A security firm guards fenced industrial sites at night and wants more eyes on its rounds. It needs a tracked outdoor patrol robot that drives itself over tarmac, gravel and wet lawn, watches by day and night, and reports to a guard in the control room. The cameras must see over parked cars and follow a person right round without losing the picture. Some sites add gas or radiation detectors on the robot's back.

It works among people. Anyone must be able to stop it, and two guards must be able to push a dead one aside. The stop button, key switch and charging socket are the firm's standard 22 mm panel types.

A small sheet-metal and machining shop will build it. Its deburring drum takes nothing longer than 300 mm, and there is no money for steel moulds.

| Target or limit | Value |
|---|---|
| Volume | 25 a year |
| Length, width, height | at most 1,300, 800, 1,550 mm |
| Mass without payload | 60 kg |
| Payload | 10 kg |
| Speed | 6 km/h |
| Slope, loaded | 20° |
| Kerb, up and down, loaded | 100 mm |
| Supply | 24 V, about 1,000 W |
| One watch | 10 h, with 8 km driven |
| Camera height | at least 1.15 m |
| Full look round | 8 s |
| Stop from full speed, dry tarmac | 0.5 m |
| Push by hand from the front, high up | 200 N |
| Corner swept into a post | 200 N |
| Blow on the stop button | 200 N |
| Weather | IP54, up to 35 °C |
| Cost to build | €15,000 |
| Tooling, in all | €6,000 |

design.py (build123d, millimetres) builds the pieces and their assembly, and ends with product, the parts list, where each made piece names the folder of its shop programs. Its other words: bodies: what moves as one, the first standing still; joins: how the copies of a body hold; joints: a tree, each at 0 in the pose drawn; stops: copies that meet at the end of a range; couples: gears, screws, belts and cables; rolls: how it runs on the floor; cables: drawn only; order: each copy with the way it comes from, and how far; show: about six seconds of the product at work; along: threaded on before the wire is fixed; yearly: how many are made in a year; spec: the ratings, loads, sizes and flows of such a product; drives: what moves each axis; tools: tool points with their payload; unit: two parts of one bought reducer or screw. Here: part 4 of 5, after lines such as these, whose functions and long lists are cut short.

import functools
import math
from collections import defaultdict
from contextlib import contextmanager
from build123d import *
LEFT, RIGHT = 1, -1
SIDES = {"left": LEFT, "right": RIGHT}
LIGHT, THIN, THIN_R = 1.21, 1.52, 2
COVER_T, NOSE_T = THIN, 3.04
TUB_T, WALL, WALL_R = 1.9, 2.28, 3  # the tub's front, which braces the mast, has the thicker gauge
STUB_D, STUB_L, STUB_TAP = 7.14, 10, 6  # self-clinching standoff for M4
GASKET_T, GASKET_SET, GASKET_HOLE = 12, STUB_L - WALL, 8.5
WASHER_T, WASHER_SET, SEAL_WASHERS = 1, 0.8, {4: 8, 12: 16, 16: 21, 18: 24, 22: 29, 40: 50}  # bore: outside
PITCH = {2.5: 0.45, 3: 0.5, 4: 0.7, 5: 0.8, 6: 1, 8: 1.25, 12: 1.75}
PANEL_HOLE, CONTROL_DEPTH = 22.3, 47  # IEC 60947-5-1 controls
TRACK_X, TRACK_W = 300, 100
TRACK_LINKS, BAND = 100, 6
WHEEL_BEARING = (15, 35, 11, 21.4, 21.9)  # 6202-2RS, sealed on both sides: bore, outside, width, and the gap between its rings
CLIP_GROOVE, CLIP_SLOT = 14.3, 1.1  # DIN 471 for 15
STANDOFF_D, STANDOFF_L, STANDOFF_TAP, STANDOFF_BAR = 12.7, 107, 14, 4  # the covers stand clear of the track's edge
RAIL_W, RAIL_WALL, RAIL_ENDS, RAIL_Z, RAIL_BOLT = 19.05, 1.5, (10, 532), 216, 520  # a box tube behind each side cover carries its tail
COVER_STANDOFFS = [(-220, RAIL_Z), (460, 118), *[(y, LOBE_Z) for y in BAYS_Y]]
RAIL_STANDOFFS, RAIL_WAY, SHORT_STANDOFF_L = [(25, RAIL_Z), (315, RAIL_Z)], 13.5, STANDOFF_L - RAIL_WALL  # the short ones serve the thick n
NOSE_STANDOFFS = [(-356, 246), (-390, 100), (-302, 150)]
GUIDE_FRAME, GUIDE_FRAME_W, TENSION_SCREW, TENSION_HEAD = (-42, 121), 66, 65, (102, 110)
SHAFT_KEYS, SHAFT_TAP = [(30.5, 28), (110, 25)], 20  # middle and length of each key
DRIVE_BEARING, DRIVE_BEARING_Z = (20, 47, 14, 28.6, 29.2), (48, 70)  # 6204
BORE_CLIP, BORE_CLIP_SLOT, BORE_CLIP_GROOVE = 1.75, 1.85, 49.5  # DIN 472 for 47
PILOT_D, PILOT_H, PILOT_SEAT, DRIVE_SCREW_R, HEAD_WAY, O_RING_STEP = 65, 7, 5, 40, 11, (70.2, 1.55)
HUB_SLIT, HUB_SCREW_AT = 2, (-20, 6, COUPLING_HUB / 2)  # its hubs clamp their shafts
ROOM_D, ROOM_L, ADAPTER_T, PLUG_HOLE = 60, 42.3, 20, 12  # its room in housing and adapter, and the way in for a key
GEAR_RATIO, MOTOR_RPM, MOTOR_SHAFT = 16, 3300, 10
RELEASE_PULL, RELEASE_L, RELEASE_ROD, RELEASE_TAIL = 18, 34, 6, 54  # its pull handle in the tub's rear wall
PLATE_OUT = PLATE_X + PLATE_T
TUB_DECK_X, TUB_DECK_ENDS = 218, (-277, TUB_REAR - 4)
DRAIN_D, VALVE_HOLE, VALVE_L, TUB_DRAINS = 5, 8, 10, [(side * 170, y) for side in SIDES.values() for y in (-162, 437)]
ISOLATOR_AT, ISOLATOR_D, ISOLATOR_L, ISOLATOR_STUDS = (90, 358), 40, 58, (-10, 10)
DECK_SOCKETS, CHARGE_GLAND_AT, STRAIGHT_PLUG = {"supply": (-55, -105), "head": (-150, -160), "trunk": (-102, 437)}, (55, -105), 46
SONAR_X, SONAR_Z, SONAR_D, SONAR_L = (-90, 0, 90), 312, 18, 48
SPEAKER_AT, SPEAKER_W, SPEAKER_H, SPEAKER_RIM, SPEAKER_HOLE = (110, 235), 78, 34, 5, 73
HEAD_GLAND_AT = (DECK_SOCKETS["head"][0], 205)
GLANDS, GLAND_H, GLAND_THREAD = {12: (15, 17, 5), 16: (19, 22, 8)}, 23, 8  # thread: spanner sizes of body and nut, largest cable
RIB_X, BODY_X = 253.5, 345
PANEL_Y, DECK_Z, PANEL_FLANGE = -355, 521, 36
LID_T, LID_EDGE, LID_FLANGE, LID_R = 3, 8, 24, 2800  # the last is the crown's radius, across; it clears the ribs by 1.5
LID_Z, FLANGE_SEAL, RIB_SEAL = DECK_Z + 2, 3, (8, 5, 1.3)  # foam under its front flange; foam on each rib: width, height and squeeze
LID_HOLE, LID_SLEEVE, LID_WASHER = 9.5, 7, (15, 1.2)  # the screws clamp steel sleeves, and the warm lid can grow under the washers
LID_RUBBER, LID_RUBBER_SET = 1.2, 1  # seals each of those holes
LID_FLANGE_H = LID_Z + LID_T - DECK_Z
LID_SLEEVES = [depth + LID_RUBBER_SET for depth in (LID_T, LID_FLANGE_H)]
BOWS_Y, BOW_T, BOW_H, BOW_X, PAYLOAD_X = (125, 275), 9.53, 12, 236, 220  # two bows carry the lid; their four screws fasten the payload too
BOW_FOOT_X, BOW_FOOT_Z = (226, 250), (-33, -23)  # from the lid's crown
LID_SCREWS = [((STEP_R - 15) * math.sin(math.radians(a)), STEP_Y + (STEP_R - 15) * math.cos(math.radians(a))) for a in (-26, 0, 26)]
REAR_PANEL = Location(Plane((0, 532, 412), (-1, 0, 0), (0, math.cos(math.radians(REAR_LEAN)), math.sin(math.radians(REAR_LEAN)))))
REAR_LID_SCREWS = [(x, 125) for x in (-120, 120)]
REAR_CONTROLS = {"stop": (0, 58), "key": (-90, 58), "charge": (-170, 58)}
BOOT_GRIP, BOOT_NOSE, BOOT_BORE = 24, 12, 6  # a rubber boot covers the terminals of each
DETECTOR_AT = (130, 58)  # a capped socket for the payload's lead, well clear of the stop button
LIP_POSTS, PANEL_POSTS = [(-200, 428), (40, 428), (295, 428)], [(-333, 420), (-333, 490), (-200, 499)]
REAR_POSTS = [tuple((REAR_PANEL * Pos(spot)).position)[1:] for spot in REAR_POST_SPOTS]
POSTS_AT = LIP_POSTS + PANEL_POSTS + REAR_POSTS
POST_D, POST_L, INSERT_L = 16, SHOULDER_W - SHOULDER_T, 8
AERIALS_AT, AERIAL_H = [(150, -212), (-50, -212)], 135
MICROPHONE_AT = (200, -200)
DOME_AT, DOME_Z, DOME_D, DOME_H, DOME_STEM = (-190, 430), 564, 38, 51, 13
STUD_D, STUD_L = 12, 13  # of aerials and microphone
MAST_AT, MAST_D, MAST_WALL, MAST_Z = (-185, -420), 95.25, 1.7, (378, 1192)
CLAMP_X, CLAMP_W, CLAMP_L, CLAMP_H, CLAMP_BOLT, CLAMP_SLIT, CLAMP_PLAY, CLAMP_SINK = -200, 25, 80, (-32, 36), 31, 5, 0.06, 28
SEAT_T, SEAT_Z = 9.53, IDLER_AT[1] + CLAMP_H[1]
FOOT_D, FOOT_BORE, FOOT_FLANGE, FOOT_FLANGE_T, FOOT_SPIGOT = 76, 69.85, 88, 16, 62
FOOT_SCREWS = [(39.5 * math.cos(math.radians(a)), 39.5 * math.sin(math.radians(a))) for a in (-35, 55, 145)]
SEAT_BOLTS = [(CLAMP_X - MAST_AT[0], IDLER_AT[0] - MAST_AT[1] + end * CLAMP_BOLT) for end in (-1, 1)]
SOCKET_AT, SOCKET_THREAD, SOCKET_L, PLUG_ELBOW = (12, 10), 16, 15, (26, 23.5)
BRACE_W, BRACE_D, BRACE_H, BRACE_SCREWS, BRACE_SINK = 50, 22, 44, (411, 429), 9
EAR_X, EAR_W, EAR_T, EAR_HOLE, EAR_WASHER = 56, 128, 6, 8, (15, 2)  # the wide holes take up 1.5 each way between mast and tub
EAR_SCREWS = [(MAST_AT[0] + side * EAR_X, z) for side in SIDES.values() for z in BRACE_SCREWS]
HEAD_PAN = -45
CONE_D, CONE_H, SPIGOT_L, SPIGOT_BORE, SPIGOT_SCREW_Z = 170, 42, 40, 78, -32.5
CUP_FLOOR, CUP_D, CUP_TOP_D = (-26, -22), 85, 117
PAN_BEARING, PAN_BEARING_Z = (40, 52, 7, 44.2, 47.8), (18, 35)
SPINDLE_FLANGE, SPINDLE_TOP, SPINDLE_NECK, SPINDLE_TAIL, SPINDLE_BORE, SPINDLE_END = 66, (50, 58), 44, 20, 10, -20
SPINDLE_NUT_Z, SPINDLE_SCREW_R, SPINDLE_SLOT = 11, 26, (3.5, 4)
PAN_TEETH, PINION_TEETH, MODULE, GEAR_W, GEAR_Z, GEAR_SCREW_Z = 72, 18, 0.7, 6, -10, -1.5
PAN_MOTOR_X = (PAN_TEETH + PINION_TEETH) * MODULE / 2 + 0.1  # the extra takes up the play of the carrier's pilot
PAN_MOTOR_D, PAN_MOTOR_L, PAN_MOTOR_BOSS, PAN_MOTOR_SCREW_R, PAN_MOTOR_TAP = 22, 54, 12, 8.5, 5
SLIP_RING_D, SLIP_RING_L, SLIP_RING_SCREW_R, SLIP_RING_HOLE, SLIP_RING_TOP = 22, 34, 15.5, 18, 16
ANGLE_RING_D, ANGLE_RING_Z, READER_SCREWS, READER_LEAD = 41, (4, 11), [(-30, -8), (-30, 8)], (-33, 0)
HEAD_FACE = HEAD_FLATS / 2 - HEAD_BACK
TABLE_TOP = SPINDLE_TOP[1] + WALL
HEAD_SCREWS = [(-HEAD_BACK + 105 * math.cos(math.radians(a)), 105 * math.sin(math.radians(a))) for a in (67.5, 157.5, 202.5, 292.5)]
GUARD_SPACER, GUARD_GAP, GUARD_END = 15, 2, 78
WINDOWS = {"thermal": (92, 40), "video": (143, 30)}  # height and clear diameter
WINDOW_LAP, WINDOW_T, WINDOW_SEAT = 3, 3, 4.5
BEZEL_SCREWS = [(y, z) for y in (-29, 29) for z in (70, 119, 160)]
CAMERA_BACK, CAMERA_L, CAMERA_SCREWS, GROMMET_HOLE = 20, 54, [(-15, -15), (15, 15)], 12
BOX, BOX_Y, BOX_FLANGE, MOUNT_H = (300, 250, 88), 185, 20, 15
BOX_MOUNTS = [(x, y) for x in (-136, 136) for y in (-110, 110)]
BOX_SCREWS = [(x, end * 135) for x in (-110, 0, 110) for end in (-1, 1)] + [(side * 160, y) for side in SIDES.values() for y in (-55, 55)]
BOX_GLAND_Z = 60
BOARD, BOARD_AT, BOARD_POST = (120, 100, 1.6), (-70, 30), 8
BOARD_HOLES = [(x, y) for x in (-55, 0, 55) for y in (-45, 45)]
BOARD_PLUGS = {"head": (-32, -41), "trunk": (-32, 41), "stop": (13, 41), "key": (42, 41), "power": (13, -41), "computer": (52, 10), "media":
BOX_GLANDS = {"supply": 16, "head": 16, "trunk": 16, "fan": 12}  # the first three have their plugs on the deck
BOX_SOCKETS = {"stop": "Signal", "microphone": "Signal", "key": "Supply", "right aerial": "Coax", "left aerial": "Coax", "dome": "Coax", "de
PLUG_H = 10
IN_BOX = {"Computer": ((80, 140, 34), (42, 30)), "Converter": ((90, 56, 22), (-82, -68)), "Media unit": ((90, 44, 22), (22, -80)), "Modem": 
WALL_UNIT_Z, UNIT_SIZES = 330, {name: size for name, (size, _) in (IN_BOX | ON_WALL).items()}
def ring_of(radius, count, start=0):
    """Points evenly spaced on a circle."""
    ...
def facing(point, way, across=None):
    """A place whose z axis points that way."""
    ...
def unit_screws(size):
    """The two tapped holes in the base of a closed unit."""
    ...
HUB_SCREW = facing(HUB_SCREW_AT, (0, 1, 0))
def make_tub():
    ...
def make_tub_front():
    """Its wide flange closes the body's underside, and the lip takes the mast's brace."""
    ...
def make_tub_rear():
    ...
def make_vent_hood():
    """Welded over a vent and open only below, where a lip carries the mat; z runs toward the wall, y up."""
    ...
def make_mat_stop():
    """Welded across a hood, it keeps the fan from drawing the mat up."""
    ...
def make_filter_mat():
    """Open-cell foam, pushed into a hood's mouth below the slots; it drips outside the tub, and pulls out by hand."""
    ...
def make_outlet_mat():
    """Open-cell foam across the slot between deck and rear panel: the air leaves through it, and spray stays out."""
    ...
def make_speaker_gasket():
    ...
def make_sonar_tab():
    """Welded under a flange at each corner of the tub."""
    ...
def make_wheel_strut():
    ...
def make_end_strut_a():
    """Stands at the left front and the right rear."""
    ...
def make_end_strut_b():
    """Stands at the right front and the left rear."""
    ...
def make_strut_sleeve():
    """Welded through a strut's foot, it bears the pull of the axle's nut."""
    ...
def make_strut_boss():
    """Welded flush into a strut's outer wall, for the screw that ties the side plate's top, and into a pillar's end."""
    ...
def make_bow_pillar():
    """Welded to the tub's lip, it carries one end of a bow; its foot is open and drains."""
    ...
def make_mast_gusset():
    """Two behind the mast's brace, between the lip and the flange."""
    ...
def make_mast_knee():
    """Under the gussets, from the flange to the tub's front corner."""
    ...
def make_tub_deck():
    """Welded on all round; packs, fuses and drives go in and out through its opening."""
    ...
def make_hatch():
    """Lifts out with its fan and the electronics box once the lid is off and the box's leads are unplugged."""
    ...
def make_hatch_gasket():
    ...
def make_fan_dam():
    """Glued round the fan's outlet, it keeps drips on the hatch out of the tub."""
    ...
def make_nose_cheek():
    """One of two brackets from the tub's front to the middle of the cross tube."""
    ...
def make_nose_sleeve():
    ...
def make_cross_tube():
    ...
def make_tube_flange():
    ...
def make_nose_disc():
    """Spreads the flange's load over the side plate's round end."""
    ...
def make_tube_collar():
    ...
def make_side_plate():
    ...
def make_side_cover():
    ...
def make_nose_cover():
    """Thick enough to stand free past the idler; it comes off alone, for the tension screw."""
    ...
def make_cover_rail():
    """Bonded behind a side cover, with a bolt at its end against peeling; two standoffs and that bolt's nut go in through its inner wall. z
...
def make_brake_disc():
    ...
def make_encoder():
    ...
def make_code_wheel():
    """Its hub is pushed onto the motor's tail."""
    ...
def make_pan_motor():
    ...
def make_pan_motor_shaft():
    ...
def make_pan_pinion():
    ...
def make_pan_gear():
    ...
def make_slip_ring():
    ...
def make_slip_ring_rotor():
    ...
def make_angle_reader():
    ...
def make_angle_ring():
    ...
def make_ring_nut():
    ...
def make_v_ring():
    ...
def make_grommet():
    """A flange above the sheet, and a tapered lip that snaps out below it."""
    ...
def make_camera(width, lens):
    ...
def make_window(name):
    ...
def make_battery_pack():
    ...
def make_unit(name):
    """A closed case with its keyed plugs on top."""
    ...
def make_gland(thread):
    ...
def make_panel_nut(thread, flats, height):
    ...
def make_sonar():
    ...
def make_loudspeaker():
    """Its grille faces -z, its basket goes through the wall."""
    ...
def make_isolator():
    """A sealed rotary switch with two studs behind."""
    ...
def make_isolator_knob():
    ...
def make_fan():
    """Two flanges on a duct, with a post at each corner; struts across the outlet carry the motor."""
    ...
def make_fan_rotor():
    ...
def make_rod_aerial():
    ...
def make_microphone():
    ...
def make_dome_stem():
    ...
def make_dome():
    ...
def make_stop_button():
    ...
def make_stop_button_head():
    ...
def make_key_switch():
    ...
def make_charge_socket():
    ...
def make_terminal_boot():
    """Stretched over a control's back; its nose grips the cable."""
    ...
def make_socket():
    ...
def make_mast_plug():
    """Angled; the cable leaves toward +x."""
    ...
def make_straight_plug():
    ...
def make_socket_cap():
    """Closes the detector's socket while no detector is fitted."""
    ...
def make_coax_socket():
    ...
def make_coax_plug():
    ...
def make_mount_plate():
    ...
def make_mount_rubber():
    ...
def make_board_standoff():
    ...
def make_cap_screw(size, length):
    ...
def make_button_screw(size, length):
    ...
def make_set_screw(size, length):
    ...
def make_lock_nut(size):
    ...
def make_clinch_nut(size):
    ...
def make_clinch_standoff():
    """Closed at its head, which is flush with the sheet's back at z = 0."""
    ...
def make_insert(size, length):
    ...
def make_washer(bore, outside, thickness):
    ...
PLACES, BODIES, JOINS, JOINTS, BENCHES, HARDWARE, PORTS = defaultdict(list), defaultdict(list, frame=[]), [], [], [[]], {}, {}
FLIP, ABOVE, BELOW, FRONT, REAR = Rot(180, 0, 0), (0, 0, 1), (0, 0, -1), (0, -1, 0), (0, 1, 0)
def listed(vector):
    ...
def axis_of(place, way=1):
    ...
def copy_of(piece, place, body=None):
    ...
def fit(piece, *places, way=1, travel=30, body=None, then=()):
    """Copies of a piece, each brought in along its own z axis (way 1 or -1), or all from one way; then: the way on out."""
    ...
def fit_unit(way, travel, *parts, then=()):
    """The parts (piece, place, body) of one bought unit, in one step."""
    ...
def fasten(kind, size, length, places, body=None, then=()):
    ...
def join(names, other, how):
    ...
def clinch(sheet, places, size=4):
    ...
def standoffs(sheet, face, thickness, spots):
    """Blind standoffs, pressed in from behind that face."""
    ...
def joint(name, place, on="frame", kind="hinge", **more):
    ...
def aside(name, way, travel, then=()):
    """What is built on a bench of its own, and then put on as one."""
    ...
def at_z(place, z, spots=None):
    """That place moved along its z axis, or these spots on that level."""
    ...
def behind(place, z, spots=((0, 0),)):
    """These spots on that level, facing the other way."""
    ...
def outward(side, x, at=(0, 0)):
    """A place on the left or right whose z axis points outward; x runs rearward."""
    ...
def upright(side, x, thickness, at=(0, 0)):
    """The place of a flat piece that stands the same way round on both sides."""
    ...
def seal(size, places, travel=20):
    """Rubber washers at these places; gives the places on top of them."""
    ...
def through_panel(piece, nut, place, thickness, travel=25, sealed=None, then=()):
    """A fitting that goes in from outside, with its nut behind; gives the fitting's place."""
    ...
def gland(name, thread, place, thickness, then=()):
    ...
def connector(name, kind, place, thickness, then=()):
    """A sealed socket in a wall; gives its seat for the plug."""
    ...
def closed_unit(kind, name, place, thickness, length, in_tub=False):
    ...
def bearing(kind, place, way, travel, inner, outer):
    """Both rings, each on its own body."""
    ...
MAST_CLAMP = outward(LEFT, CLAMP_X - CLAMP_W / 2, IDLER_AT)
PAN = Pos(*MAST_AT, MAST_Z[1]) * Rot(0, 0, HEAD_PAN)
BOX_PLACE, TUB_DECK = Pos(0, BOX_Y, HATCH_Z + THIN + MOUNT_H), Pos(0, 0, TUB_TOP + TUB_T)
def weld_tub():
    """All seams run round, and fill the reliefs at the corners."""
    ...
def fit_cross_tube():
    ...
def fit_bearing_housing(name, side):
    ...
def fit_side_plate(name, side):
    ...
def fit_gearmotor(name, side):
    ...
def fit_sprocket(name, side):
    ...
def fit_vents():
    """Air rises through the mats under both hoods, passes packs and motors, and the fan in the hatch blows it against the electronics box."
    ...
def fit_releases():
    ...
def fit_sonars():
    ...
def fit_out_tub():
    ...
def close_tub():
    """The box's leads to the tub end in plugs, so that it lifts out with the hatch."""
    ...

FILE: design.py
def fit_electronics():
    floor, top = at_z(BOX_PLACE, LIGHT), at_z(BOX_PLACE, BOX[2] + WALL)
    board = floor * Pos(*BOARD_AT, BOARD_POST)
    with aside("electronics", ABOVE, 60):
        box, = fit("Electronics box", BOX_PLACE)
        with aside("box rim", ABOVE, 20):
            rim, = fit("Box rim", at_z(top, -WALL))
            standoffs(rim, top, WALL, BOX_SCREWS)
        join([rim], box, "weld")
        for kind, (_, at) in IN_BOX.items():
            closed_unit(kind, kind, floor * Pos(at), LIGHT, 8)
        fit("Board standoff", *at_z(board, -BOARD_POST, BOARD_HOLES))
        fasten("Button screw", 3, 5, behind(board, -BOARD_POST - LIGHT, BOARD_HOLES))
        fit("Controller board", board, travel=90)
        fasten("Button screw", 3, 5, at_z(board, BOARD[2], BOARD_HOLES))
        for name, thread in BOX_GLANDS.items():
            gland(f"box {name}", thread, BOX_PLACE * box_port(name), LIGHT)
        seats = [connector(name, kind, BOX_PLACE * box_port(name), LIGHT) for name, kind in BOX_SOCKETS.items() if name != "detector"]
    fasten("Lock nut", 4, None, at_z(floor, 0, BOX_MOUNTS))
    seats.append(connector("detector", BOX_SOCKETS["detector"], BOX_PLACE * box_port("detector"), LIGHT))  # last, as it stands over one of those nuts
    for kind, seat in zip(BOX_SOCKETS.values(), seats):
        fit(f"{kind} plug", seat, travel=15)
    fit("Box gasket", top)
    fit("Box lid", at_z(top, GASKET_SET))
    fasten("Button screw", 4, 6, at_z(top, GASKET_SET + THIN, BOX_SCREWS))
    PORTS.update({("Board", plug): board * Pos(*at, BOARD[2] + PLUG_H) for plug, at in BOARD_PLUGS.items()})


def on_stud_through(piece, name, place, thickness):
    PORTS[name] = at_z(through_panel(piece, "Stud nut", place, thickness, sealed=STUD_D), -STUD_L) * FLIP


def fit_control(name, hole, *pieces):
    """Sealed to the panel by a washer, and behind it by a boot."""
    seat, = seal(22, [hole])
    body = fit_unit(axis_of(seat), 55, *[(piece, seat) for piece in pieces])[0]
    fit("Control nut", *behind(hole, -THIN), travel=55)
    join(fit("Terminal boot", seat, way=-1), body, "press")  # stretched on
    PORTS[name] = at_z(seat, -CONTROL_DEPTH) * FLIP


def fit_body():
    with aside("front panel", FRONT, 60):
        panel, = fit("Front panel", Location())
        clinch(panel, behind(Location(), DECK_Z - THIN, LID_SCREWS))
        for name, at in zip(SIDES, AERIALS_AT):
            on_stud_through("Rod aerial", f"{name} aerial", Pos(*at, DECK_Z), THIN)
        on_stud_through("Microphone", "microphone", Pos(*MICROPHONE_AT, DECK_Z), THIN)
        join(fit("Flange seal", Pos(0, 0, DECK_Z)), panel, "glue")
    for name, side in SIDES.items():
        posts = [outward(side, RIB_X + LIGHT, at) for at in POSTS_AT]
        with aside(f"{name} shoulder", (side, 0, 0), 40):
            shoulder, = fit(f"{name.title()} shoulder", facing((side * (RIB_X + LIGHT), 0, 0), (side, 0, 0), (0, side, 0)))
            glued = fit("Shoulder post", *posts, way=-1, travel=95)
            join(glued, shoulder, "glue")
            JOINS.extend([insert, post, "press"] for insert, post in zip(fasten("Insert", 5, INSERT_L, [post * FLIP for post in posts]), glued))  # melted in
            fit("Shoulder rib", upright(side, RIB_X, LIGHT), way=(-side, 0, 0))
        fasten("Button screw", 5, 10, [outward(side, RIB_X - (TUB_T if at in LIP_POSTS else THIN), at) * FLIP for at in LIP_POSTS + PANEL_POSTS],
               then=[(-side * 20, 0, 0), (0, 300, 0), (0, 0, 200)])
    with aside("rear panel", axis_of(REAR_PANEL), 70):
        panel, = fit("Rear panel", REAR_PANEL)
        clinch(panel, behind(REAR_PANEL, -THIN, REAR_LID_SCREWS))
        for (name, at), pieces in zip(REAR_CONTROLS.items(), (["Stop button", "Stop button head"], ["Key switch"], ["Charge socket"])):
            fit_control(name, REAR_PANEL * Pos(at), *pieces)
        seat = connector("payload", "Signal", REAR_PANEL * Pos(DETECTOR_AT), THIN)
        fit("Socket cap", seat, travel=15)
        PORTS["detector"] = PORTS["payload socket"]
    fasten("Button screw", 5, 10, [outward(side, RIB_X - THIN, at) * FLIP for side in SIDES.values() for at in REAR_POSTS], then=[(0, -30, 0), (0, 0, 150)])


def fit_mast():
    """Mast, foot, seat and brace go on and come off as one; the ears are screwed last, wherever the clamp has set them."""
    seat, ears = Pos(*MAST_AT, SEAT_Z), [facing((x, PANEL_Y - EAR_T, z), FRONT) for x, z in EAR_SCREWS]
    socket = seat * facing((*SOCKET_AT, 0), BELOW, REAR)
    fasten("Cap screw", 6, 45, [MAST_CLAMP * facing((-CLAMP_BOLT, CLAMP_H[0], CLAMP_W / 2), (0, -1, 0))])
    with aside("mast", ABOVE, 360):
        fit("Mast seat", seat)
        fit("Mast socket", socket, travel=20)
        foot, = fit("Mast foot", at_z(seat, SEAT_T))
        fasten("Cap screw", 5, 16, behind(seat, 0, FOOT_SCREWS))
        join(fit("Mast", Pos(*MAST_AT, MAST_Z[0]), travel=FOOT_SPIGOT + 10), foot, "glue")
        fit("Mast brace", Pos(*MAST_AT, sum(BRACE_SCREWS) / 2), way=REAR)
        fasten("Cap screw", 6, 20, [facing((MAST_AT[0], PANEL_Y - BRACE_SINK, z), REAR) for z in BRACE_SCREWS])
    fasten("Cap screw", 6, 20, at_z(seat, SEAT_T, SEAT_BOLTS[:1]))
    fasten("Cap screw", 6, 50, [MAST_CLAMP * facing((CLAMP_BOLT, CLAMP_H[0] + CLAMP_SINK, CLAMP_W / 2), (0, -1, 0))], then=[(0, 0, -CLAMP_SINK)])
    fit("Brace washer", *ears, travel=20)
    fasten("Button screw", 5, 16, [at_z(ear, EAR_WASHER[1]) for ear in ears])
    fit("Mast plug", socket, travel=15)
    PORTS["mast plug"], PORTS["mast socket"] = socket * facing((PLUG_ELBOW[0], 0, PLUG_ELBOW[1]), (1, 0, 0)), at_z(socket, -SOCKET_L) * FLIP


def build_spindle():
    carrier, = fit("Bearing carrier", PAN)
    low, high = (at_z(PAN, z) for z in PAN_BEARING_Z)
    join(bearing("Pan bearing", low, -1, 15, "head pan", None)[1:], carrier, "glue")
    fit("Bearing spacer", at_z(low, PAN_BEARING[2]), body="head pan")
    join(bearing("Pan bearing", high, 1, 15, "head pan", None)[1:], carrier, "glue")
    with aside("spindle", ABOVE, 70):
        spindle, = fit("Spindle", PAN, body="head pan")
        join(fit("V-ring", at_z(PAN, CONE_H), way=-1, travel=75, body="head pan"), spindle, "press")  # stretched on
    fit("Ring nut", at_z(PAN, SPINDLE_NUT_Z), way=-1, travel=45, body="head pan")
    join(fit("Angle ring", at_z(PAN, ANGLE_RING_Z[0]), way=-1, travel=40, body="head pan"), spindle, "glue")
    fit("Pan gear", at_z(PAN, GEAR_Z), way=-1, body="head pan")
    fasten("Set screw", 4, 6, [PAN * facing((0, SPINDLE_TAIL / 2 + 6, GEAR_SCREW_Z), (0, 1, 0))], "head pan")
    fit("Angle reader", PAN, way=-axis_of(PAN * Rot(0, 90, 0)))
    fasten("Cap screw", 3, 20, behind(PAN, ANGLE_RING_Z[0], READER_SCREWS))


def build_head():
    face = PAN * on_face(0, 0)
    fit("Turntable", at_z(PAN, SPINDLE_TOP[1]), body="head pan")
    fasten("Cap screw", 4, 10, at_z(PAN, TABLE_TOP, SPINDLE_SCREWS[:1]), "head pan")
    with aside("cameras", ABOVE, 30):
        bracket, = fit("Camera bracket", PAN, body="head pan")
        join(fit("Grommet", at_z(PAN, TABLE_TOP + WALL), travel=10, body="head pan"), bracket, "snap")
        for name, (z, _) in WINDOWS.items():
            camera = PAN * on_face(0, z, HEAD_FACE - CAMERA_BACK)
            fit(f"{name.title()} camera", camera, body="head pan")
            fasten("Cap screw", 3, 6, behind(camera, -WALL, CAMERA_SCREWS), "head pan")
            PORTS[f"{name} camera"] = camera * FLIP
    fasten("Cap screw", 4, 12, at_z(PAN, TABLE_TOP + WALL, SPINDLE_SCREWS[1:]), "head pan")
    fit("Head gasket", at_z(PAN, TABLE_TOP), travel=120, body="head pan")
    with aside("head shell", ABOVE, 140):
        shell, = fit("Head shell", PAN, body="head pan")
        join(fasten("Insert", 4, INSERT_L, behind(PAN, TABLE_TOP, HEAD_SCREWS), "head pan") + fasten("Insert", 3, 6, at_z(face, 0, BEZEL_SCREWS), "head pan"), shell, "press")  # melted in
        for name, (z, _) in WINDOWS.items():
            fit(f"{name.title()} O-ring", face * Pos(0, z, -(WINDOW_SEAT + WINDOW_T) / 2), travel=10, body="head pan")
            fit(f"{name.title()} window", face * Pos(0, z), travel=10, body="head pan")
        fit("Window bezel", face, body="head pan")
        fasten("Button screw", 3, 8, at_z(face, WALL, BEZEL_SCREWS), "head pan")
    guard = SPINDLE_TOP[1] - GUARD_SPACER
    fit("Guard spacer", *at_z(PAN, guard, HEAD_SCREWS), way=-1, body="head pan")
    fit("Head guard", at_z(PAN, guard - THIN), way=-1, travel=140, body="head pan")
    fasten("Button screw", 4, 25, behind(PAN, guard - THIN, HEAD_SCREWS), "head pan")


def fit_pan_unit():
    under, floor = CUP_FLOOR
    motor, slip_ring = PAN * Pos(PAN_MOTOR_X, 0, under), at_z(PAN, under)
    with aside("pan unit", ABOVE, 90):
        fit("Pan housing", PAN)
        shaft = fit_unit(BELOW, 45, ("Pan motor", motor), ("Pan motor shaft", motor, "pan motor"))[1]
        fasten("Cap screw", 2.5, 8, at_z(PAN, floor, PAN_MOTOR_SCREWS))
        join(fit("Pan pinion", PAN * Pos(PAN_MOTOR_X, 0, GEAR_Z), travel=65, body="pan motor"), shaft, "glue")
        with aside("spindle unit", ABOVE, 70):
            build_spindle()
        fasten("Cap screw", 4, 12, at_z(PAN, CONE_H, CARRIER_SCREWS))
        fit_unit(BELOW, 40, ("Slip ring", slip_ring), ("Slip ring rotor", slip_ring, "head pan"))  # after the spindle, so that its blade is felt into the slot before it is screwed tight
        fasten("Cap screw", 3, 6, behind(slip_ring, -2.4, SLIP_RING_SCREWS))
        build_head()
    fasten("Button screw", 5, 8, [PAN * spot for spot in round_spigot(MAST_D / 2, SPIGOT_SCREW_Z)])
    joint("head pan", PAN)
    joint("pan motor", motor)
    PORTS.update({"pan motor": at_z(motor, -PAN_MOTOR_L) * FLIP, "slip ring": at_z(slip_ring, -SLIP_RING_L) * FLIP, "angle reader": PAN * Pos(*READER_LEAD, ANGLE_RING_Z[0]) * FLIP})
    PORTS.update({f"{name} ring": slip_ring * Pos(0, across, SLIP_RING_TOP) for name, across in zip(WINDOWS, (-1.7, 1.7))})


def fit_lid():
    def lid_screws(length, depth, places):
        """Each clamps a sleeve that stands that deep under the lid's face, and squeezes a rubber washer onto it."""
        fit(f"Lid sleeve {depth + LID_RUBBER_SET}", *[at_z(place, -depth) for place in places], travel=60)
        fit("Lid seal", *places, travel=60)
        fit("Lid washer", *[at_z(place, LID_RUBBER_SET) for place in places], travel=60)
        fasten("Button screw", 4, length, [at_z(place, LID_RUBBER_SET + LID_WASHER[1]) for place in places])

    for y in BOWS_Y:
        fit("Lid bow", across_lid(y), travel=60)
        fasten("Cap screw", 5, 20, at_z(across_lid(y), BOW_FOOT_Z[1], BOW_SCREWS))
    for k, side in enumerate(SIDES.values(), 1):
        join(fit("Rib seal", upright(side, RIB_X - RIB_SEAL[0], RIB_SEAL[0]), way=ABOVE, travel=60), f"Shoulder rib-{k}", "glue")
    pad = Pos(*DOME_AT, DOME_Z)
    with aside("lid", ABOVE, 150):
        fit("Lid", Location())
        dome, = seal(STUD_D, [pad])
        fit_unit(ABOVE, 20, ("Dome stem", dome), ("Dome", dome))
        fit("Stud nut", *behind(pad, -LID_T), travel=20)
    PORTS["dome"] = at_z(dome, -STUD_L) * FLIP
    lid_screws(16, LID_T, PAYLOAD_POINTS)
    lid_screws(10, LID_T, at_z(REAR_PANEL, LID_T, REAR_LID_SCREWS))
    lid_screws(12, LID_FLANGE_H, at_z(Location(), LID_Z + LID_T, LID_SCREWS))


def fit_covers():
    inner, short = PLATE_OUT + STANDOFF_L, PLATE_OUT + SHORT_STANDOFF_L
    for name, side in SIDES.items():
        out, end = (side, 0, 0), (RAIL_BOLT, RAIL_Z)
        with aside(f"{name} side cover", out, 40):
            cover, = fit("Side cover", upright(side, inner, COVER_T))
            join(fit("Cover rail", facing((side * (inner - RAIL_W / 2), 0, RAIL_Z), REAR, out), way=(-side, 0, 0)), cover, "glue")
            fasten("Button screw", 5, 16, [outward(side, inner + COVER_T, end)])
            fasten("Lock nut", 5, None, [outward(side, short, end) * FLIP], then=[(-side * RAIL_W, 0, 0)])
        fasten("Button screw", 5, 10, [outward(side, inner + COVER_T, at) for at in COVER_STANDOFFS])
        fasten("Button screw", 5, 16, [outward(side, inner + COVER_T, at) for at in RAIL_STANDOFFS])
        fit("Nose cover", upright(side, short, NOSE_T), way=out)
        fasten("Button screw", 5, 16, [outward(side, short + NOSE_T, at) for at in NOSE_STANDOFFS])


def lay_out():
    """Screws and ring nut that have no lock nut are set with threadlocker."""
    weld_tub()
    fit_cross_tube()
    for stage in (fit_bearing_housing, fit_gearmotor, fit_side_plate, fit_sprocket):
        for name, side in SIDES.items():
            stage(name, side)
    for stage in (fit_vents, fit_sonars, fit_releases, fit_out_tub):
        stage()
    for side in SIDES.values():  # endless: it is walked onto the wheels from the side, with the idler drawn back for 46 of slack
        BENCHES[-1].append({"put": [copy_of("Track", outward(LEFT, side * TRACK_X))], "in_place": "wound"})
    for stage in (close_tub, fit_electronics, fit_body, fit_mast, fit_pan_unit, fit_lid, fit_covers):
        stage()


lay_out()


# ---------------------------------------------------------------- cables

def ahead(port, distance):
    """The point that far out from a plug."""
    return at_z(PORTS[port], distance).position


def level(port, x=None, y=None, z=None):
    """The point of a plug, moved to that x, y or z."""
    return Vector(*[own if given is None else given for own, given in zip(PORTS[port].position, (x, y, z))])


def cable(diameter, start, *route, body="frame"):
    """From plug to plug round these corners, each bent to four diameters."""
    *corners, end = route
    points = [PORTS[start].position, *[Vector(corner) for corner in corners], PORTS[end].position]
    through = [(points[0], axis_of(PORTS[start]))]
    for before, corner, after in zip(points, points[1:], points[2:]):
        arrives, leaves = (corner - before).normalized(), (after - corner).normalized()
        reach = max(4 * diameter * math.tan(math.radians(arrives.get_angle(leaves)) / 2), 2 * diameter)
        through += [(corner - arrives * reach, arrives), (corner + leaves * reach, leaves)]
    through.append((points[-1], axis_of(PORTS[end], -1)))
    kept = [stop for stop, following in zip(through, through[1:]) if (following[0] - stop[0]).length > 1] + through[-1:]
    return {"d": diameter, "finish": "black rubber", "through": [[body, listed(point), listed(way)] for point, way in kept]}


def loop(diameter, start, end, **height):
    """A lead between two plugs that face the same way."""
    return cable(diameter, start, level(start, **height), level(end, **height), end)


def power_cables():
    """The traction leads are single cores, 10 mm2 from the packs and 16 mm2 beyond; each motor has 3 x 6 mm2."""
    fuses, controller, pack, main, motor = "Fuse block", "Motor controller", 7, 8, 11
    low, high, beside = PORTS[fuses, "supply"].position.Z, 448, TUB_DECK_X + 5
    return [
        *[cable(pack, lead, level((fuses, lead), x=PORTS[lead].position.X), (fuses, lead)) for lead in ("left pack +", "left pack -")],
        *[cable(pack, lead, ahead(lead, 50), ahead((fuses, lead), 55), (fuses, lead)) for lead in ("right pack +", "right pack -")],
        *[cable(main, (fuses, lead), level((fuses, lead), x=PORTS[stud].position.X), stud) for lead, stud in (("to isolator", "isolator in"), ("from isolator", "isolator out"))],
        loop(main, (fuses, "+"), ("Contactor", "in"), x=88),
        loop(main, ("Contactor", "out"), (controller, "+"), x=88),
        loop(main, (fuses, "-"), (controller, "-"), x=104),
        cable(motor, (controller, "left motor"), level("left motor", z=WALL_UNIT_Z), "left motor"),
        cable(motor, (controller, "right motor"), ahead((controller, "right motor"), 90), level("right motor", z=WALL_UNIT_Z), "right motor"),
        cable(6, (fuses, "supply"), level((fuses, "supply"), x=DECK_SOCKETS["supply"][0]), level("supply socket", z=low), "supply socket"),
        cable(6, "supply plug", level("supply plug", z=GLAND_LEVEL), level(("Converter", "in"), z=GLAND_LEVEL), ("Converter", "in")),
        cable(6, (fuses, "charge"), level((fuses, "charge"), x=CHARGE_GLAND_AT[0]), level("deck charge", z=low), level("deck charge", z=high),
              (beside, CHARGE_GLAND_AT[1], high), (beside, PORTS["charge"].position.Y - 49, high), ahead("charge", 50), "charge"),
    ]


def release_wires():
    """A steel wire from each pull handle straight to its brake's lever."""
    ends = [[(f"{name} release", f"{name} release"), (f"{name} brake lever", f"{name} lever")] for name in SIDES]
    return [{"d": 1.5, "finish": "stainless steel", "through": [[body, listed(PORTS[port].position), list(FRONT)] for body, port in wire]} for wire in ends]


def corner_leads():
    """From the four corner sonars through their glands to the distributors."""
    rear, front = "Distributor 1", "Distributor 3"

    def outside(name):
        sonar, entry = ("front sonar", name), ("front gland", name)
        return sonar, ahead(sonar, 15), ahead(entry, 40)

    return [
        cable(4, *outside("right"), ahead(("front gland", "right"), -40), ahead((front, 1), 40) + Vector(0, -60, 0), ahead((front, 1), 40), (front, 1)),
        cable(4, *outside("left"), level(("front gland", "left"), y=-60), level(("front gland", "left"), x=0, y=-60), ahead((front, 5), 70), (front, 5)),
        *[cable(4, ("rear sonar", name), ahead(("rear sonar", name), 15), ahead(("rear gland", name), 48), ahead(("rear gland", name), -reach), ahead((rear, port), 35), (rear, port))
          for name, port, reach in (("right", 1, 69), ("left", 5, 260))],
    ]


def signal_cables():
    rear, middle, front, controller = "Distributor 1", "Distributor 2", "Distributor 3", "Motor controller"
    sonars = [((rear, 6 - 2 * k), ("rear sonar", k)) for k in range(3)] + [((front, 2 * k), ("front sonar", k)) for k in range(3)]
    return [
        cable(8, (rear, 7), level((rear, 7), x=DECK_SOCKETS["trunk"][0]), "trunk socket"),
        loop(8, "trunk plug", ("Board", "trunk"), z=GLAND_LEVEL),
        loop(6, (rear, 0), (middle, 6), x=-125),
        loop(6, (middle, 0), (front, 6), x=-125),
        cable(5, (controller, "left encoder"), level("left encoder", z=PORTS[controller, "left encoder"].position.Z), "left encoder"),
        cable(5, (controller, "right encoder"), ahead((controller, "right encoder"), 110), ahead("right encoder", 50), "right encoder"),
        cable(4, (middle, 7), ahead((middle, 7), 90), ahead("left brake", 68), "left brake"),
        cable(4, (middle, 4), ahead((middle, 4), 20), ahead("right brake", 54), "right brake"),
        *[cable(4, (middle, port), ahead((middle, port), reach), ahead(f"{name} sensor", 24), f"{name} sensor") for name, port, reach in (("right", 2, 25), ("left", 3, 110))],
        cable(4, (middle, 5), ahead((middle, 5), 90), ahead((controller, "bus"), 80), (controller, "bus")),
        cable(4, (middle, 1), ahead((middle, 1), 55), ahead(("Contactor", "coil"), 70), ("Contactor", "coil")),
        cable(4, (front, 3), level((front, 3), x=SPEAKER_AT[0]), level("loudspeaker", y=PORTS[front, 3].position.Y), "loudspeaker"),
        *[cable(4, plug, ahead(plug, 20), level(sonar, y=PORTS[plug].position.Y), sonar) for plug, sonar in sonars],
    ]


def deck_cables():
    def into_box(diameter, name, plug, *corners):
        """A lead to its plug on the box, and the one from that socket to its unit."""
        return [cable(diameter, name, *corners, ahead(f"{name} plug", 24), f"{name} plug"), cable(min(diameter, 5), f"{name} socket", level(plug, z=GLAND_LEVEL), plug)]

    jumpers = [(("Converter", "board"), ("Board", "power"), -13), (("Converter", "computer"), ("Computer", "power"), 15), (("Board", "computer"), ("Computer", "board"), 5),
               (("Board", "media"), ("Media unit", "board"), -10), (("Computer", "modem"), ("Modem", "computer"), 15), (("Computer", "media"), ("Media unit", "computer"), 5)]
    slack = [(x, y, GLAND_LEVEL + 24) for x, y in (DOME_AT, (-120, 370), (-40, 450), (40, 370), (111, 450))]  # lets the lid be lifted by 300 and unplugged
    under, fan = PORTS["fan"].position.Z, ("Converter", "fan")
    return [
        *[lead for name in ("stop", "key") for lead in into_box(BOOT_BORE, name, ("Board", name), ahead(name, 40))],
        *into_box(4, "dome", ("Modem", "dome"), *slack),
        *into_box(5, "detector", ("Board", "detector"), ahead("detector", 40)),
        *[lead for name in ("left aerial", "right aerial") for lead in into_box(4, name, ("Modem", name), level(name, z=GLAND_LEVEL))],
        *into_box(4, "microphone", ("Media unit", "microphone"), level("microphone", z=GLAND_LEVEL + 7), level("microphone plug", y=-60, z=GLAND_LEVEL + 7)),
        cable(3, "fan", ahead("fan", 30), level("hatch fan", z=under), level("hatch fan", z=GLAND_LEVEL), ahead("box fan", -25), level(fan, z=GLAND_LEVEL), fan),
        *[loop(3, start, end, z=GLAND_LEVEL + rise) for start, end, rise in jumpers],
    ]


def head_cables():
    def slack(start):
        """Three loose turns in the mast let the pan unit be lifted by 200 and unplugged."""
        return [(MAST_AT[0] + x, MAST_AT[1] + y, 460 + 42 * k) for k, (x, y) in enumerate(3 * ring_of(30, 4, start) + ring_of(30, 1, start))]

    leads = ((5, "slip ring", 75), (3, "pan motor", HEAD_PAN), (3, "angle reader", 195))
    return [
        cable(8, "mast plug", ahead("mast plug", 30), ahead("tub head", 55), level("head socket", z=HEAD_GLAND_AT[1]), "head socket"),
        cable(8, "head plug", level("head plug", z=GLAND_LEVEL), ahead("box head", 110), level(("Board", "head"), z=GLAND_LEVEL), ("Board", "head")),
        *[cable(diameter, "mast socket", ahead("mast socket", 60), *slack(start), level(port, z=1050), port) for diameter, port, start in leads],
        *[cable(3, f"{name} ring", level(f"{name} ring", z=MAST_Z[1] + z), f"{name} camera", body="head pan") for name, (z, _) in WINDOWS.items()],
    ]


GLAND_LEVEL = BOX_PLACE.position.Z + BOX_GLAND_Z


def copies(name, piece):
    return [place * piece for place in PLACES[name]]


if __name__ == "__main__":
    assembly = Compound(children=[
        *copies("Tub", make_tub()),  # Tub
        *copies("Tub front", make_tub_front()),  # Tub front
        *copies("Clinch nut M5", make_clinch_nut(5)),  # Clinch nut M5
        *copies("Vent hood", make_vent_hood()),  # Vent hood
        *copies("Mat stop", make_mat_stop()),  # Mat stop
        *copies("Clinch standoff", make_clinch_standoff()),  # Clinch standoff
        *copies("Tub rear", make_tub_rear()),  # Tub rear
        *copies("Sonar tab", make_sonar_tab()),  # Sonar tab
        *copies("End strut A", make_end_strut_a()),  # End strut A
        *copies("End strut B", make_end_strut_b()),  # End strut B
        *copies("Wheel strut", make_wheel_strut()),  # Wheel strut
        *copies("Strut sleeve", make_strut_sleeve()),  # Strut sleeve
        *copies("Strut boss", make_strut_boss()),  # Strut boss
        *copies("Mast gusset", make_mast_gusset()),  # Mast gusset
        *copies("Mast knee", make_mast_knee()),  # Mast knee
        *copies("Nose sleeve", make_nose_sleeve()),  # Nose sleeve
        *copies("Nose cheek", make_nose_cheek()),  # Nose cheek
        *copies("Battery tray", make_battery_tray()),  # Battery tray
        *copies("Clinch nut", make_clinch_nut(4)),  # Clinch nut
        *copies("Tub deck", make_tub_deck()),  # Tub deck
        *copies("Bow pillar", make_bow_pillar()),  # Bow pillar
        *copies("Cross tube", make_cross_tube()),  # Cross tube
        *copies("Tube collar", make_tube_collar()),  # Tube collar
        *copies("Set screw M6x10", make_set_screw(6, 10)),  # Set screw M6x10
        *copies("Tube flange", make_tube_flange()),  # Tube flange
        *copies("Button screw M6x10", make_button_screw(6, 10)),  # Button screw M6x10
        *copies("Mast clamp", make_mast_clamp()),  # Mast clamp
        *copies("Bearing housing", make_bearing_housing()),  # Bearing housing
        *copies("Drive shaft", make_drive_shaft()),  # Drive shaft
        *copies("Drive bearing inner ring", make_inner_ring(DRIVE_BEARING)),  # Drive bearing inner ring
        *copies("Drive bearing outer ring", make_outer_ring(DRIVE_BEARING)),  # Drive bearing outer ring
        *copies("Key 6x6x28", make_key(28)),  # Key 6x6x28
        *copies("Bore circlip", make_circlip(41, BORE_CLIP_GROOVE, BORE_CLIP, 7.3)),  # Bore circlip
        *copies("Shaft seal", make_shaft_seal()),  # Shaft seal
        *copies("Seal sleeve", make_seal_sleeve()),  # Seal sleeve
        *copies("Coupling hub", make_coupling_hub()),  # Coupling hub
        *copies("Coupling spider", make_coupling_spider()),  # Coupling spider
        *copies("Housing plug", make_housing_plug()),  # Housing plug
        *copies("Housing O-ring", make_o_ring(PILOT_D, 2)),  # Housing O-ring
        *copies("Gearbox", make_gearbox()),  # Gearbox
        *copies("Gearbox output", make_gearbox_output()),  # Gearbox output
        *copies("Drive motor", make_drive_motor()),  # Drive motor
        *copies("Motor rotor", make_motor_rotor()),  # Motor rotor
        *copies("Brake body", make_brake_body()),  # Brake body
        *copies("Brake plate", make_brake_plate()),  # Brake plate
        *copies("Brake disc", make_brake_disc()),  # Brake disc
        *copies("Brake lever", make_brake_lever()),  # Brake lever
        *copies("Encoder", make_encoder()),  # Encoder
        *copies("Code wheel", make_code_wheel()),  # Code wheel
        *copies("Release sensor", make_release_sensor()),  # Release sensor
        *copies("Sensor bracket", make_sensor_bracket()),  # Sensor bracket
        *copies("Cap screw M4x45", make_cap_screw(4, 45)),  # Cap screw M4x45
        *copies("Gearbox adapter", make_gearbox_adapter()),  # Gearbox adapter
        *copies("Gearbox gasket", make_gearbox_gasket()),  # Gearbox gasket
        *copies("Cap screw M6x40", make_cap_screw(6, 40)),  # Cap screw M6x40
        *copies("Nose disc", make_nose_disc()),  # Nose disc
        *copies("Side plate", make_side_plate()),  # Side plate
        *copies("Cover standoff", make_cover_standoff()),  # Cover standoff
        *copies("Short standoff", make_short_standoff()),  # Short standoff
        *copies("Cap screw M5x16", make_cap_screw(5, 16)),  # Cap screw M5x16
        *copies("Stub axle", make_stub_axle()),  # Stub axle
        *copies("Roller axle", make_roller_axle()),  # Roller axle
        *copies("Lock nut M12", make_lock_nut(12)),  # Lock nut M12
        *copies("Road wheel", make_road_wheel()),  # Road wheel
        *copies("Wheel bearing inner ring", make_inner_ring(WHEEL_BEARING)),  # Wheel bearing inner ring

        *copies("Wheel bearing outer ring", make_outer_ring(WHEEL_BEARING)),  # Wheel bearing outer ring
        *copies("Axle circlip", make_circlip(CLIP_GROOVE, 19.5, 1, 3.3)),  # Axle circlip
        *copies("Top roller", make_top_roller()),  # Top roller
        *copies("Slide guide", make_slide_guide()),  # Slide guide
        *copies("Slide block", make_slide_block()),  # Slide block
        *copies("Tension screw", make_cap_screw(8, TENSION_SCREW)),  # Tension screw
        *copies("Idler axle", make_idler_axle()),  # Idler axle
        *copies("Cap screw M8x20", make_cap_screw(8, 20)),  # Cap screw M8x20
        *copies("Cap screw M6x12", make_cap_screw(6, 12)),  # Cap screw M6x12
        *copies("Cap screw M5x35", make_cap_screw(5, 35)),  # Cap screw M5x35
        *copies("Idler", make_idler()),  # Idler
        *copies("Key 6x6x25", make_key(25)),  # Key 6x6x25
        *copies("Sprocket", make_sprocket()),  # Sprocket
        *copies("Sprocket drum", make_sprocket_drum()),  # Sprocket drum
        *copies("Lock nut M6", make_lock_nut(6)),  # Lock nut M6
        *copies("End washer", make_washer(8.4, 24, 2)),  # End washer
        *copies("Filter mat", make_filter_mat()),  # Filter mat
        *copies("Outlet mat", make_outlet_mat()),  # Outlet mat
        *copies("Drain valve", make_drain_valve()),  # Drain valve
        *copies("Release sleeve", make_release_sleeve()),  # Release sleeve
        *copies("Release handle", make_release_handle()),  # Release handle
        *copies("Button screw M4x6", make_button_screw(4, 6)),  # Button screw M4x6
        *copies("Fan", make_fan()),  # Fan
        *copies("Fan rotor", make_fan_rotor()),  # Fan rotor
        *copies("Button screw M4x35", make_button_screw(4, 35)),  # Button screw M4x35
        *copies("Button screw M4x8", make_button_screw(4, 8)),  # Button screw M4x8
        *copies("Motor controller", make_unit("Motor controller")),  # Motor controller
        *copies("Seal washer M4", make_washer(4, SEAL_WASHERS[4], WASHER_T)),  # Seal washer M4
        *copies("Button screw M4x10", make_button_screw(4, 10)),  # Button screw M4x10
        *copies("Contactor", make_unit("Contactor")),  # Contactor
        *copies("Fuse block", make_unit("Fuse block")),  # Fuse block
        *copies("Distributor", make_unit("Distributor")),  # Distributor
        *copies("Seal washer M16", make_washer(16, SEAL_WASHERS[16], WASHER_T)),  # Seal washer M16
        *copies("Gland M16", make_gland(16)),  # Gland M16
        *copies("Gland nut M16", make_panel_nut(16, GLANDS[16][1], 5)),  # Gland nut M16
        *copies("Seal washer M40", make_washer(40, SEAL_WASHERS[40], WASHER_T)),  # Seal washer M40
        *copies("Isolator", make_isolator()),  # Isolator
        *copies("Isolator knob", make_isolator_knob()),  # Isolator knob
        *copies("Isolator nut", make_panel_nut(ISOLATOR_D, 46, 7)),  # Isolator nut
        *copies("Speaker gasket", make_speaker_gasket()),  # Speaker gasket
        *copies("Loudspeaker", make_loudspeaker()),  # Loudspeaker
        *copies("Button screw M4x12", make_button_screw(4, 12)),  # Button screw M4x12
        *copies("Seal washer M18", make_washer(18, SEAL_WASHERS[18], WASHER_T)),  # Seal washer M18
        *copies("Sonar", make_sonar()),  # Sonar
        *copies("Sonar nut", make_panel_nut(SONAR_D, 24, 4)),  # Sonar nut
        *copies("Battery pack", make_battery_pack()),  # Battery pack
        *copies("Battery strap", make_battery_strap()),  # Battery strap
        *copies("Battery pad", make_battery_pad()),  # Battery pad
        *copies("Track", make_track()),  # Track
        *copies("Supply socket", make_socket()),  # Supply socket
        *copies("Supply plug", make_straight_plug()),  # Supply plug
        *copies("Mast socket", make_socket()),  # Mast socket
        *copies("Head plug", make_straight_plug()),  # Head plug
        *copies("Trunk socket", make_socket()),  # Trunk socket
        *copies("Trunk plug", make_straight_plug()),  # Trunk plug
        *copies("Hatch gasket", make_hatch_gasket()),  # Hatch gasket
        *copies("Hatch", make_hatch()),  # Hatch
        *copies("Fan dam", make_fan_dam()),  # Fan dam
        *copies("Mount rubber", make_mount_rubber()),  # Mount rubber
        *copies("Mount plate", make_mount_plate()),  # Mount plate
        *copies("Lock nut M4", make_lock_nut(4)),  # Lock nut M4
        *copies("Electronics box", make_electronics_box()),  # Electronics box
        *copies("Box rim", make_box_rim()),  # Box rim
        *copies("Computer", make_unit("Computer")),  # Computer
        *copies("Converter", make_unit("Converter")),  # Converter
        *copies("Media unit", make_unit("Media unit")),  # Media unit
        *copies("Modem", make_unit("Modem")),  # Modem
        *copies("Board standoff", make_board_standoff()),  # Board standoff
        *copies("Button screw M3x5", make_button_screw(3, 5)),  # Button screw M3x5
        *copies("Controller board", make_controller_board()),  # Controller board
        *copies("Seal washer M12", make_washer(12, SEAL_WASHERS[12], WASHER_T)),  # Seal washer M12
        *copies("Gland M12", make_gland(12)),  # Gland M12
        *copies("Gland nut M12", make_panel_nut(12, GLANDS[12][1], 5)),  # Gland nut M12
        *copies("Signal socket", make_socket()),  # Signal socket
        *copies("Signal plug", make_straight_plug()),  # Signal plug
        *copies("Coax socket", make_coax_socket()),  # Coax socket
        *copies("Coax plug", make_coax_plug()),  # Coax plug
        *copies("Box gasket", make_box_gasket()),  # Box gasket
        *copies("Box lid", make_box_lid()),  # Box lid
        *copies("Front panel", make_front_panel()),  # Front panel
        *copies("Rod aerial", make_rod_aerial()),  # Rod aerial
        *copies("Stud nut", make_panel_nut(STUD_D, 17, 4)),  # Stud nut
        *copies("Microphone", make_microphone()),  # Microphone
        *copies("Flange seal", make_flange_seal()),  # Flange seal
        *copies("Left shoulder", make_left_shoulder()),  # Left shoulder
        *copies("Shoulder post", make_shoulder_post()),  # Shoulder post
        *copies("Insert M5x8", make_insert(5, 8)),  # Insert M5x8
        *copies("Shoulder rib", make_shoulder_rib()),  # Shoulder rib
        *copies("Rib seal", make_rib_seal()),  # Rib seal
        *copies("Button screw M5x10", make_button_screw(5, 10)),  # Button screw M5x10
        *copies("Right shoulder", make_right_shoulder()),  # Right shoulder
        *copies("Rear panel", make_rear_panel()),  # Rear panel
        *copies("Seal washer M22", make_washer(22, SEAL_WASHERS[22], WASHER_T)),  # Seal washer M22
        *copies("Stop button", make_stop_button()),  # Stop button
        *copies("Stop button head", make_stop_button_head()),  # Stop button head
        *copies("Control nut", make_panel_nut(22, 27, 6)),  # Control nut
        *copies("Terminal boot", make_terminal_boot()),  # Terminal boot
        *copies("Key switch", make_key_switch()),  # Key switch
        *copies("Charge socket", make_charge_socket()),  # Charge socket
        *copies("Socket cap", make_socket_cap()),  # Socket cap
        *copies("Cap screw M6x45", make_cap_screw(6, 45)),  # Cap screw M6x45
        *copies("Mast seat", make_mast_seat()),  # Mast seat
        *copies("Mast foot", make_mast_foot()),  # Mast foot
        *copies("Cap screw M6x20", make_cap_screw(6, 20)),  # Cap screw M6x20
        *copies("Mast plug", make_mast_plug()),  # Mast plug
        *copies("Mast", make_mast()),  # Mast
        *copies("Mast brace", make_mast_brace()),  # Mast brace
        *copies("Cap screw M6x50", make_cap_screw(6, 50)),  # Cap screw M6x50
        *copies("Brace washer", make_washer(5.3, *EAR_WASHER)),  # Brace washer
        *copies("Button screw M5x16", make_button_screw(5, 16)),  # Button screw M5x16
        *copies("Pan housing", make_pan_housing()),  # Pan housing
        *copies("Pan motor", make_pan_motor()),  # Pan motor
        *copies("Pan motor shaft", make_pan_motor_shaft()),  # Pan motor shaft
        *copies("Cap screw M2.5x8", make_cap_screw(2.5, 8)),  # Cap screw M2.5x8
        *copies("Pan pinion", make_pan_pinion()),  # Pan pinion
        *copies("Slip ring", make_slip_ring()),  # Slip ring
        *copies("Slip ring rotor", make_slip_ring_rotor()),  # Slip ring rotor
        *copies("Cap screw M3x6", make_cap_screw(3, 6)),  # Cap screw M3x6
        *copies("Bearing carrier", make_bearing_carrier()),  # Bearing carrier
        *copies("Pan bearing inner ring", make_inner_ring(PAN_BEARING)),  # Pan bearing inner ring
        *copies("Pan bearing outer ring", make_outer_ring(PAN_BEARING)),  # Pan bearing outer ring
        *copies("Bearing spacer", make_bearing_spacer()),  # Bearing spacer
        *copies("Spindle", make_spindle()),  # Spindle
        *copies("V-ring", make_v_ring()),  # V-ring
        *copies("Ring nut", make_ring_nut()),  # Ring nut
        *copies("Angle ring", make_angle_ring()),  # Angle ring
        *copies("Pan gear", make_pan_gear()),  # Pan gear
        *copies("Set screw M4x6", make_set_screw(4, 6)),  # Set screw M4x6
        *copies("Angle reader", make_angle_reader()),  # Angle reader
        *copies("Cap screw M3x20", make_cap_screw(3, 20)),  # Cap screw M3x20
        *copies("Cap screw M4x12", make_cap_screw(4, 12)),  # Cap screw M4x12
        *copies("Turntable", make_turntable()),  # Turntable
        *copies("Cap screw M4x10", make_cap_screw(4, 10)),  # Cap screw M4x10
        *copies("Camera bracket", make_camera_bracket()),  # Camera bracket
        *copies("Grommet", make_grommet()),  # Grommet
        *copies("Thermal camera", make_camera(44, 34)),  # Thermal camera
        *copies("Video camera", make_camera(38, 26)),  # Video camera
        *copies("Head gasket", make_head_gasket()),  # Head gasket
        *copies("Head shell", make_head_shell()),  # Head shell
        *copies("Insert M4x8", make_insert(4, 8)),  # Insert M4x8
        *copies("Insert M3x6", make_insert(3, 6)),  # Insert M3x6
        *copies("Thermal O-ring", make_o_ring(42, 2)),  # Thermal O-ring
        *copies("Thermal window", make_window("thermal")),  # Thermal window
        *copies("Video O-ring", make_o_ring(32, 2)),  # Video O-ring
        *copies("Video window", make_window("video")),  # Video window
        *copies("Window bezel", make_window_bezel()),  # Window bezel
        *copies("Button screw M3x8", make_button_screw(3, 8)),  # Button screw M3x8
        *copies("Guard spacer", make_washer(4.3, 8, GUARD_SPACER)),  # Guard spacer
        *copies("Head guard", make_head_guard()),  # Head guard
        *copies("Button screw M4x25", make_button_screw(4, 25)),  # Button screw M4x25
        *copies("Button screw M5x8", make_button_screw(5, 8)),  # Button screw M5x8
        *copies("Lid", make_lid()),  # Lid
        *copies("Dome stem", make_dome_stem()),  # Dome stem
        *copies("Dome", make_dome()),  # Dome
        *copies("Lid bow", make_lid_bow()),  # Lid bow
        *copies("Cap screw M5x20", make_cap_screw(5, 20)),  # Cap screw M5x20
        *copies("Button screw M4x16", make_button_screw(4, 16)),  # Button screw M4x16
        *copies("Lid sleeve 4", make_washer(4.3, LID_SLEEVE, LID_SLEEVES[0])),  # Lid sleeve 4
        *copies("Lid sleeve 6", make_washer(4.3, LID_SLEEVE, LID_SLEEVES[1])),  # Lid sleeve 6
        *copies("Lid seal", make_washer(LID_SLEEVE, LID_WASHER[0], LID_RUBBER)),  # Lid seal
        *copies("Lid washer", make_washer(4.3, *LID_WASHER)),  # Lid washer
        *copies("Side cover", make_side_cover()),  # Side cover
        *copies("Cover rail", make_cover_rail()),  # Cover rail
        *copies("Lock nut M5", make_lock_nut(5)),  # Lock nut M5
        *copies("Nose cover", make_nose_cover()),  # Nose cover
    ])


# ---------------------------------------------------------------- product

SHEET, BAR, HARD_BAR, STAINLESS, ACETAL = "aluminium 5052-H32", "aluminium 6061-T6", "aluminium 7075-T6", "stainless steel 303", "acetal (POM)"
TOUGH_STEEL, HARD_STAINLESS = "alloy steel 42CrMo4", "stainless steel 420"
SILVER, SATIN, BLACK = "#c9cacb paint", "#bdb9ae aluminium", "#1b1b1d paint"
MADE = [
    (SHEET, BLACK, ["Tub", "Tub front", "Tub rear", "Tub deck", "Vent hood", "Mat stop", "Sonar tab", "Mast gusset", "Mast knee", "Nose cheek", "Battery tray", "Hatch", "Electronics box", "Box rim", "Box lid"]),
    (SHEET, SILVER, ["Shoulder rib", "Front panel", "Rear panel", "Window bezel"]),
    (SHEET, "aluminium", ["Battery strap", "Sensor bracket", "Turntable", "Head guard", "Camera bracket"]),
    (SHEET, SATIN, ["Nose disc"]),
    (BAR, "#1b1b1d aluminium", ["Side plate"]),
    (BAR, BLACK, ["Wheel strut", "End strut A", "End strut B", "Strut sleeve", "Strut boss", "Bow pillar", "Nose sleeve", "Mast clamp", "Mast seat", "Mast foot", "Pan housing"]),
    (BAR, SILVER, ["Mast brace", "Side cover", "Nose cover"]),
    (BAR, SATIN, ["Cross tube", "Tube flange", "Tube collar", "Mast", "Sprocket drum", "Bearing housing", "Slide block", "Slide guide"]),
    (BAR, "aluminium", ["Cover standoff", "Short standoff", "Cover rail", "Gearbox adapter", "Lid bow", "Bearing carrier", "Spindle", "Bearing spacer"]),
    (HARD_BAR, "dark grey aluminium", ["Roller axle", "Idler axle"]),
    (TOUGH_STEEL, "zinc steel", ["Stub axle"]),
    (STAINLESS, "stainless steel", ["Drive shaft"]),
    (HARD_STAINLESS, "ground steel", ["Seal sleeve"]),
    (ACETAL, "black plastic", ["Road wheel", "Top roller", "Idler", "Sprocket"]),
    ("ABS", SILVER, ["Left shoulder", "Right shoulder", "Lid"]),
    ("ABS", "grey plastic", ["Shoulder post"]),
    ("ASA", SILVER, ["Head shell"]),
    ("rubber EPDM", "black rubber", ["Speaker gasket", "Fan dam"]),
    ("rubber NBR", "black rubber", ["Gearbox gasket"]),
    ("foam", "black foam", ["Hatch gasket", "Box gasket", "Head gasket", "Battery pad", "Rib seal", "Flange seal", "Filter mat", "Outlet mat"]),  # closed-cell EPDM, but for the open-cell mats
    ("FR4", "green", ["Controller board"]),
]


def thread(male, size, start, end, at=(0, 0), pitch=None):
    return {"male": male, "d": size, "pitch": pitch or PITCH[size], "from": listed((*at, start)), "to": listed((*at, end))}


def bought(name, material, finish, grams, *threads, **more):
    return {"bought": name, "material": material, "finish": finish, "grams": grams} | ({"threads": list(threads)} if threads else {}) | more


def closed(kind, name, grams):
    return {kind: bought(name, "aluminium", "dark grey paint", grams, *[thread(False, 4, 0, 10, at) for at in unit_screws(UNIT_SIZES[kind])])}


GEARMOTOR = f"brushless motor size 60, 24 V 450 W {MOTOR_RPM} rpm, with right-angle bevel planetary gearbox {GEAR_RATIO}:1"
BRAKE, ENCODER = "spring-applied brake 2 N m, 24 V, bore 10, 76 x 32, with hand release", "incremental encoder 500 lines with commutation tracks, 5 V, bore 10"
RELEASE, ISOLATOR = f"key-locked pull handle for a wire, panel mount M12, stroke {RELEASE_PULL}", "sealed battery isolator switch, panel mount M40, 48 V 150 A"
PAN_MOTOR, SLIP_RING = "planetary gear motor 22 mm with 20 mm shaft, 12 V 4 W, 90 rpm, 0.25 N m", "capsule slip ring 22 mm, 12 ways, 2 A"
THIN_BEARING, MOUNT = "thin section bearing 40 x 52 x 7, radial, 3.4 kN", "rubber anti-vibration bobbin 15 x 15, two M4 studs"
CONNECTORS = {"Mast": "A, 12 pins, 30 V, 1.5 A", "Trunk": "A, 17 pins, 30 V, 1.5 A", "Supply": "T, 4 pins, 63 V, 12 A", "Signal": "A, 4 pins, 60 V, 4 A"}
FAN = "axial fan 80 x 80 x 25, 12 V, 64 m3/h"
STOP, DOME = "one-piece emergency stop button for a 22 mm hole, twist release, 2 NC 24 V 5 A", "active satellite positioning aerial on stem, 5 V"
CONTROL_THREAD, STUD_THREAD = thread(True, 22, 0, -15, pitch=1.5), thread(True, STUD_D, 0, -STUD_L, pitch=1)
CAMERA_THREADS = [thread(False, 3, 0, 6, at) for at in CAMERA_SCREWS]

BOUGHT = {
    "Track": bought(f"endless corded rubber track belt {TRACK_W} wide, {TRACK_LINKS} pitches of 25", "rubber", "black rubber", 2830, flexible=True),
    **{f"Drive bearing {part} ring": {"bought": "BEARING 6204"} for part in ("inner", "outer")},
    **{f"Wheel bearing {part} ring": bought("sealed deep groove ball bearing 6202-2RS, 15 x 35 x 11", "bearing steel", "ground steel", grams) for part, grams in (("inner", 11), ("outer", 34))},
    **{f"Pan bearing {part} ring": bought(THIN_BEARING, "bearing steel", "ground steel", 16) for part in ("inner", "outer")},
    **{f"Key 6x6x{length}": bought(f"parallel key DIN6885 A 6 x 6 x {length}, steel C45", "steel C45", "bright steel", round(0.27 * length, 1)) for _, length in SHAFT_KEYS},
    "Bore circlip": bought("circlip DIN 472 for bore 47", "spring steel", "blackened spring steel", 6.5, flexible=True),
    "Axle circlip": bought("circlip DIN 471 for shaft 15", "spring steel", "blackened spring steel", 0.7, flexible=True),
    "Shaft seal": bought("rotary shaft seal 28 x 40 x 7, type AS with dust lip, nbr", "rubber", "black rubber", 10),
    "Housing plug": bought(f"blind rubber grommet for a {PLUG_HOLE} mm hole", "rubber", "black rubber", 1, flexible=True),
    "Drain valve": bought(f"push-in duckbill drain valve for an {VALVE_HOLE} mm hole, EPDM", "rubber EPDM", "black rubber", 0.5, flexible=True),
    "Housing O-ring": {"bought": "ORING 65x2"},
    "Coupling hub": bought("clamping hub for jaw coupling size 24, outside 55, keyed bore 20", "aluminium", "aluminium", 128,
                           {"male": False, "d": 6, "pitch": PITCH[6], "from": listed(at_z(HUB_SCREW, -HUB_SCREW_AT[1] - HUB_SLIT / 2).position), "to": listed(at_z(HUB_SCREW, -22).position)}),
    "Coupling spider": bought("spider for jaw coupling size 24, 98 Shore A, 60 N m, 120 N m peak", "TPE", "red plastic", 18),
    **{f"Seal washer M{size}": bought(f"flat sealing washer {size} x {outside} x {WASHER_T}, EPDM", "rubber EPDM", "black rubber", 0.15) for size, outside in SEAL_WASHERS.items()},
    "Thermal O-ring": {"bought": "ORING 42x2"},
    "Video O-ring": {"bought": "ORING 32x2"},
    "Tension screw": bought(f"socket head screw M8 x {TENSION_SCREW}, threaded to the head, with locking patch", "stainless steel", "stainless steel", 31, thread(True, 8, 0, -TENSION_SCREW)),
    "Brace washer": bought(f"thick washer DIN 7349 M5, {EAR_WASHER[0]} x {EAR_WASHER[1]}, stainless steel", "stainless steel", "stainless steel", 2.4),
    "Guard spacer": bought(f"aluminium round spacer M4 x {GUARD_SPACER}, plain, outside 8", "aluminium", "aluminium", 1.4),
    "End washer": bought("large or penny washer ISO7093 M8, 24 x 2, zinc steel", "zinc steel", "zinc steel", 6.2),
    "Lid washer": bought(f"mudguard washer M4, {LID_WASHER[0]} x {LID_WASHER[1]}, zinc steel", "zinc steel", "zinc steel", 1.5),
    **{f"Lid sleeve {length}": bought(f"plain spacer M4, {LID_SLEEVE} x {length}, zinc steel", "zinc steel", "zinc steel", round(0.19 * length, 1)) for length in LID_SLEEVES},
    "Lid seal": bought(f"flat sealing washer {LID_SLEEVE} x {LID_WASHER[0]} x {LID_RUBBER}, EPDM", "rubber EPDM", "black rubber", 0.2),
    "Clinch nut": {"bought": "CLINCH M4"},
    "Clinch nut M5": {"bought": "CLINCH M5"},
    "Clinch standoff": bought(f"self-clinching standoff M4 x {STUB_L}, blind, steel", "zinc steel", "zinc steel", 2.6, thread(False, 4, STUB_L, STUB_L - STUB_TAP)),
